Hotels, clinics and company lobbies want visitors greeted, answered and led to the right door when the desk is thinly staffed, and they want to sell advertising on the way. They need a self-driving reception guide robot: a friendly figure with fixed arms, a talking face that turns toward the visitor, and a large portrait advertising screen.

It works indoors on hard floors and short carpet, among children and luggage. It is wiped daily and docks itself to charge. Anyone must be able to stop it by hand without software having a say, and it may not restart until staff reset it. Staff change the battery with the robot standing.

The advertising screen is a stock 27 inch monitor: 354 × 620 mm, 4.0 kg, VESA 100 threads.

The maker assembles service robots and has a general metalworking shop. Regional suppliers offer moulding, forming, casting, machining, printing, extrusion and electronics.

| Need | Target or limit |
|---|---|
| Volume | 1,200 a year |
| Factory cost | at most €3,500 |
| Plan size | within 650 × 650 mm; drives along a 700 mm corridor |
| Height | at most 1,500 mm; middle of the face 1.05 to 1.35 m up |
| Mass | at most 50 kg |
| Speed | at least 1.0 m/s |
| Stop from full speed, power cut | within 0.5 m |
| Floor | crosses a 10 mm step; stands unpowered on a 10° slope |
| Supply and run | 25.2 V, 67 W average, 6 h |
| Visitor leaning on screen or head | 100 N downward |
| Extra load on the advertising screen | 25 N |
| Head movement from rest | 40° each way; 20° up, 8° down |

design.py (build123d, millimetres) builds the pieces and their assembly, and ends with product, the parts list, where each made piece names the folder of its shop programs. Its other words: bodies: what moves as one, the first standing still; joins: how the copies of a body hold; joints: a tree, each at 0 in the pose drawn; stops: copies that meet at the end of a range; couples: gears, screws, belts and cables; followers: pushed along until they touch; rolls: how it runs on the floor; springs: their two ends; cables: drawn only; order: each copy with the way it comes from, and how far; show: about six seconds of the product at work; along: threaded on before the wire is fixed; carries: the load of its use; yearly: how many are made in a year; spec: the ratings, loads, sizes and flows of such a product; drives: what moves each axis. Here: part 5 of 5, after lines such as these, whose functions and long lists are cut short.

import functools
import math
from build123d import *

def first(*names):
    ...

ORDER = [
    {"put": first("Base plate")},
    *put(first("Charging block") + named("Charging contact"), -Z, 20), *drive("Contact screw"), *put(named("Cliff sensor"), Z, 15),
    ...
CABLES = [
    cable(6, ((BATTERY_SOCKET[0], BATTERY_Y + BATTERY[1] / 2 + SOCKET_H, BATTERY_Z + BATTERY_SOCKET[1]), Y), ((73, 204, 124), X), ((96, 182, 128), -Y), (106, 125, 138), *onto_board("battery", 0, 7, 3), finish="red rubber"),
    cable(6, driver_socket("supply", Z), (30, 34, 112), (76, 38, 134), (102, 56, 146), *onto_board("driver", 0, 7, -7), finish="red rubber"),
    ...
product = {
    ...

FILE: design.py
    # Rails:
    #   25.2 V, 15 A: the battery through the fuse on the power board; the dock's contacts and the charging socket each charge it through a diode, 4 A. The controller reads the voltage ahead of each diode.
    #   25.2 V, 12 A: through the drive relay to the motor driver, which is set to that current. A switch of its own charges the driver first, through 23 ohm and for 0.2 s at most; the controller reads its voltage to find a welded contact.
    #   25.2 V, 5 A: through a second fuse and the main switch to the display, 1 A, the power board's converters and the stop chain.
    #   Stop chain, 25.2 V, 1.5 A: both contacts of the stop switch, then a relay that holds itself once the reset button has closed it. It alone feeds both brakes, 1.3 A while they open one after the other and 0.85 A in pulses after that, the precharge and the armed rail.
    #   Armed rail, 25.2 V, 0.03 A: the drive relay's coil and the driver's enable input together. The controller switches it, and the third pole of a plugged charger holds it off.
    #   12 V A, 3 A: through the holding relay's second contact to both servos, 2.4 A at stall.
    #   12 V B, 3 A: computer with fan and USB devices 1.7 A, head board 0.6 A, and the small rails.
    #   5 V, 1 A and 3.3 V, 0.1 A: cliff sensors, base controller and CAN. The head board makes its own 5 V, 2 A for the speakers.
    # The stop key cuts servos and driver and lets the brakes close at once, without the controller: 0.34 m from 1.2 m/s. All stays off, however often the key is pressed, until the reset button behind the hatch is.
    # The brake button only asks the controller, which drops the armed rail and opens the brakes for 60 s of pushing, below 0.5 m/s; its lamp shows it. Stop key and main switch close them whatever it asks.
    # With the pack flat, a lever on each brake opens it by hand; the controller tries both brakes against their motors before it drives.
    # Hub motors with their Hall sensors and encoders: the motor driver, by the leads out of their axles; it takes CAN from the power board. Brakes: a plug each on the power board.
    # Yaw servo: the power board's servo bus. Pitch servo: the same bus, through the neck and the head board.
    # Six cliff sensors and two bumper switches: a plug and an input each on the power board. Low means floor, or nothing touched, so a broken lead stops the robot.
    # Stop switch, main switch, reset button, brake button and charging socket: plugs on the power board. No two plugs with different pins are alike.
    # The depth camera sees the floor from 0.41 m ahead of the front castors outward, and table tops; the robot runs at 1.2 m/s only over floor that it has seen, and at 0.3 m/s when lidar or camera sees someone within 3 m.
    # The cliff sensors lead the castors by 44 mm or more, enough for 0.3 m/s; it turns and reverses no faster than 0.2 m/s.
    # Microphone board and speakers: the head board, by its audio cable to the computer. Touch layer: the face panel's socket.
    # Lidar, depth camera, two cameras, both service sockets, fan, display and face panel: sockets on the computer.
    "cables": CABLES,
    "order": ORDER,
    "show": [{"move": {"roll": 600}, "seconds": 1.8}, {"move": {"head yaw": 40, "head pitch": -20}, "seconds": 1}, {"move": {"head yaw": -40}, "seconds": 1.4}, {"move": {"head yaw": 0, "head pitch": 8}, "seconds": 0.9},
             {"move": {"head pitch": 0, "roll": 900}, "seconds": 1}],
    "carries": [{"on": first("Display"), "newtons": 25}],
    "spec": {"size": [None, None, 1350], "grams": 40000, "volts": 25.2, "watts": 67, "run_hours": 6, "mates": [["Display plate-1", "VESA 100"]],
             "loads": [{"on": copy, "newtons": 100, "way": [0, 0, -1]} for copy in first("Display", "Head frame")]},  # a visitor who leans on it
}
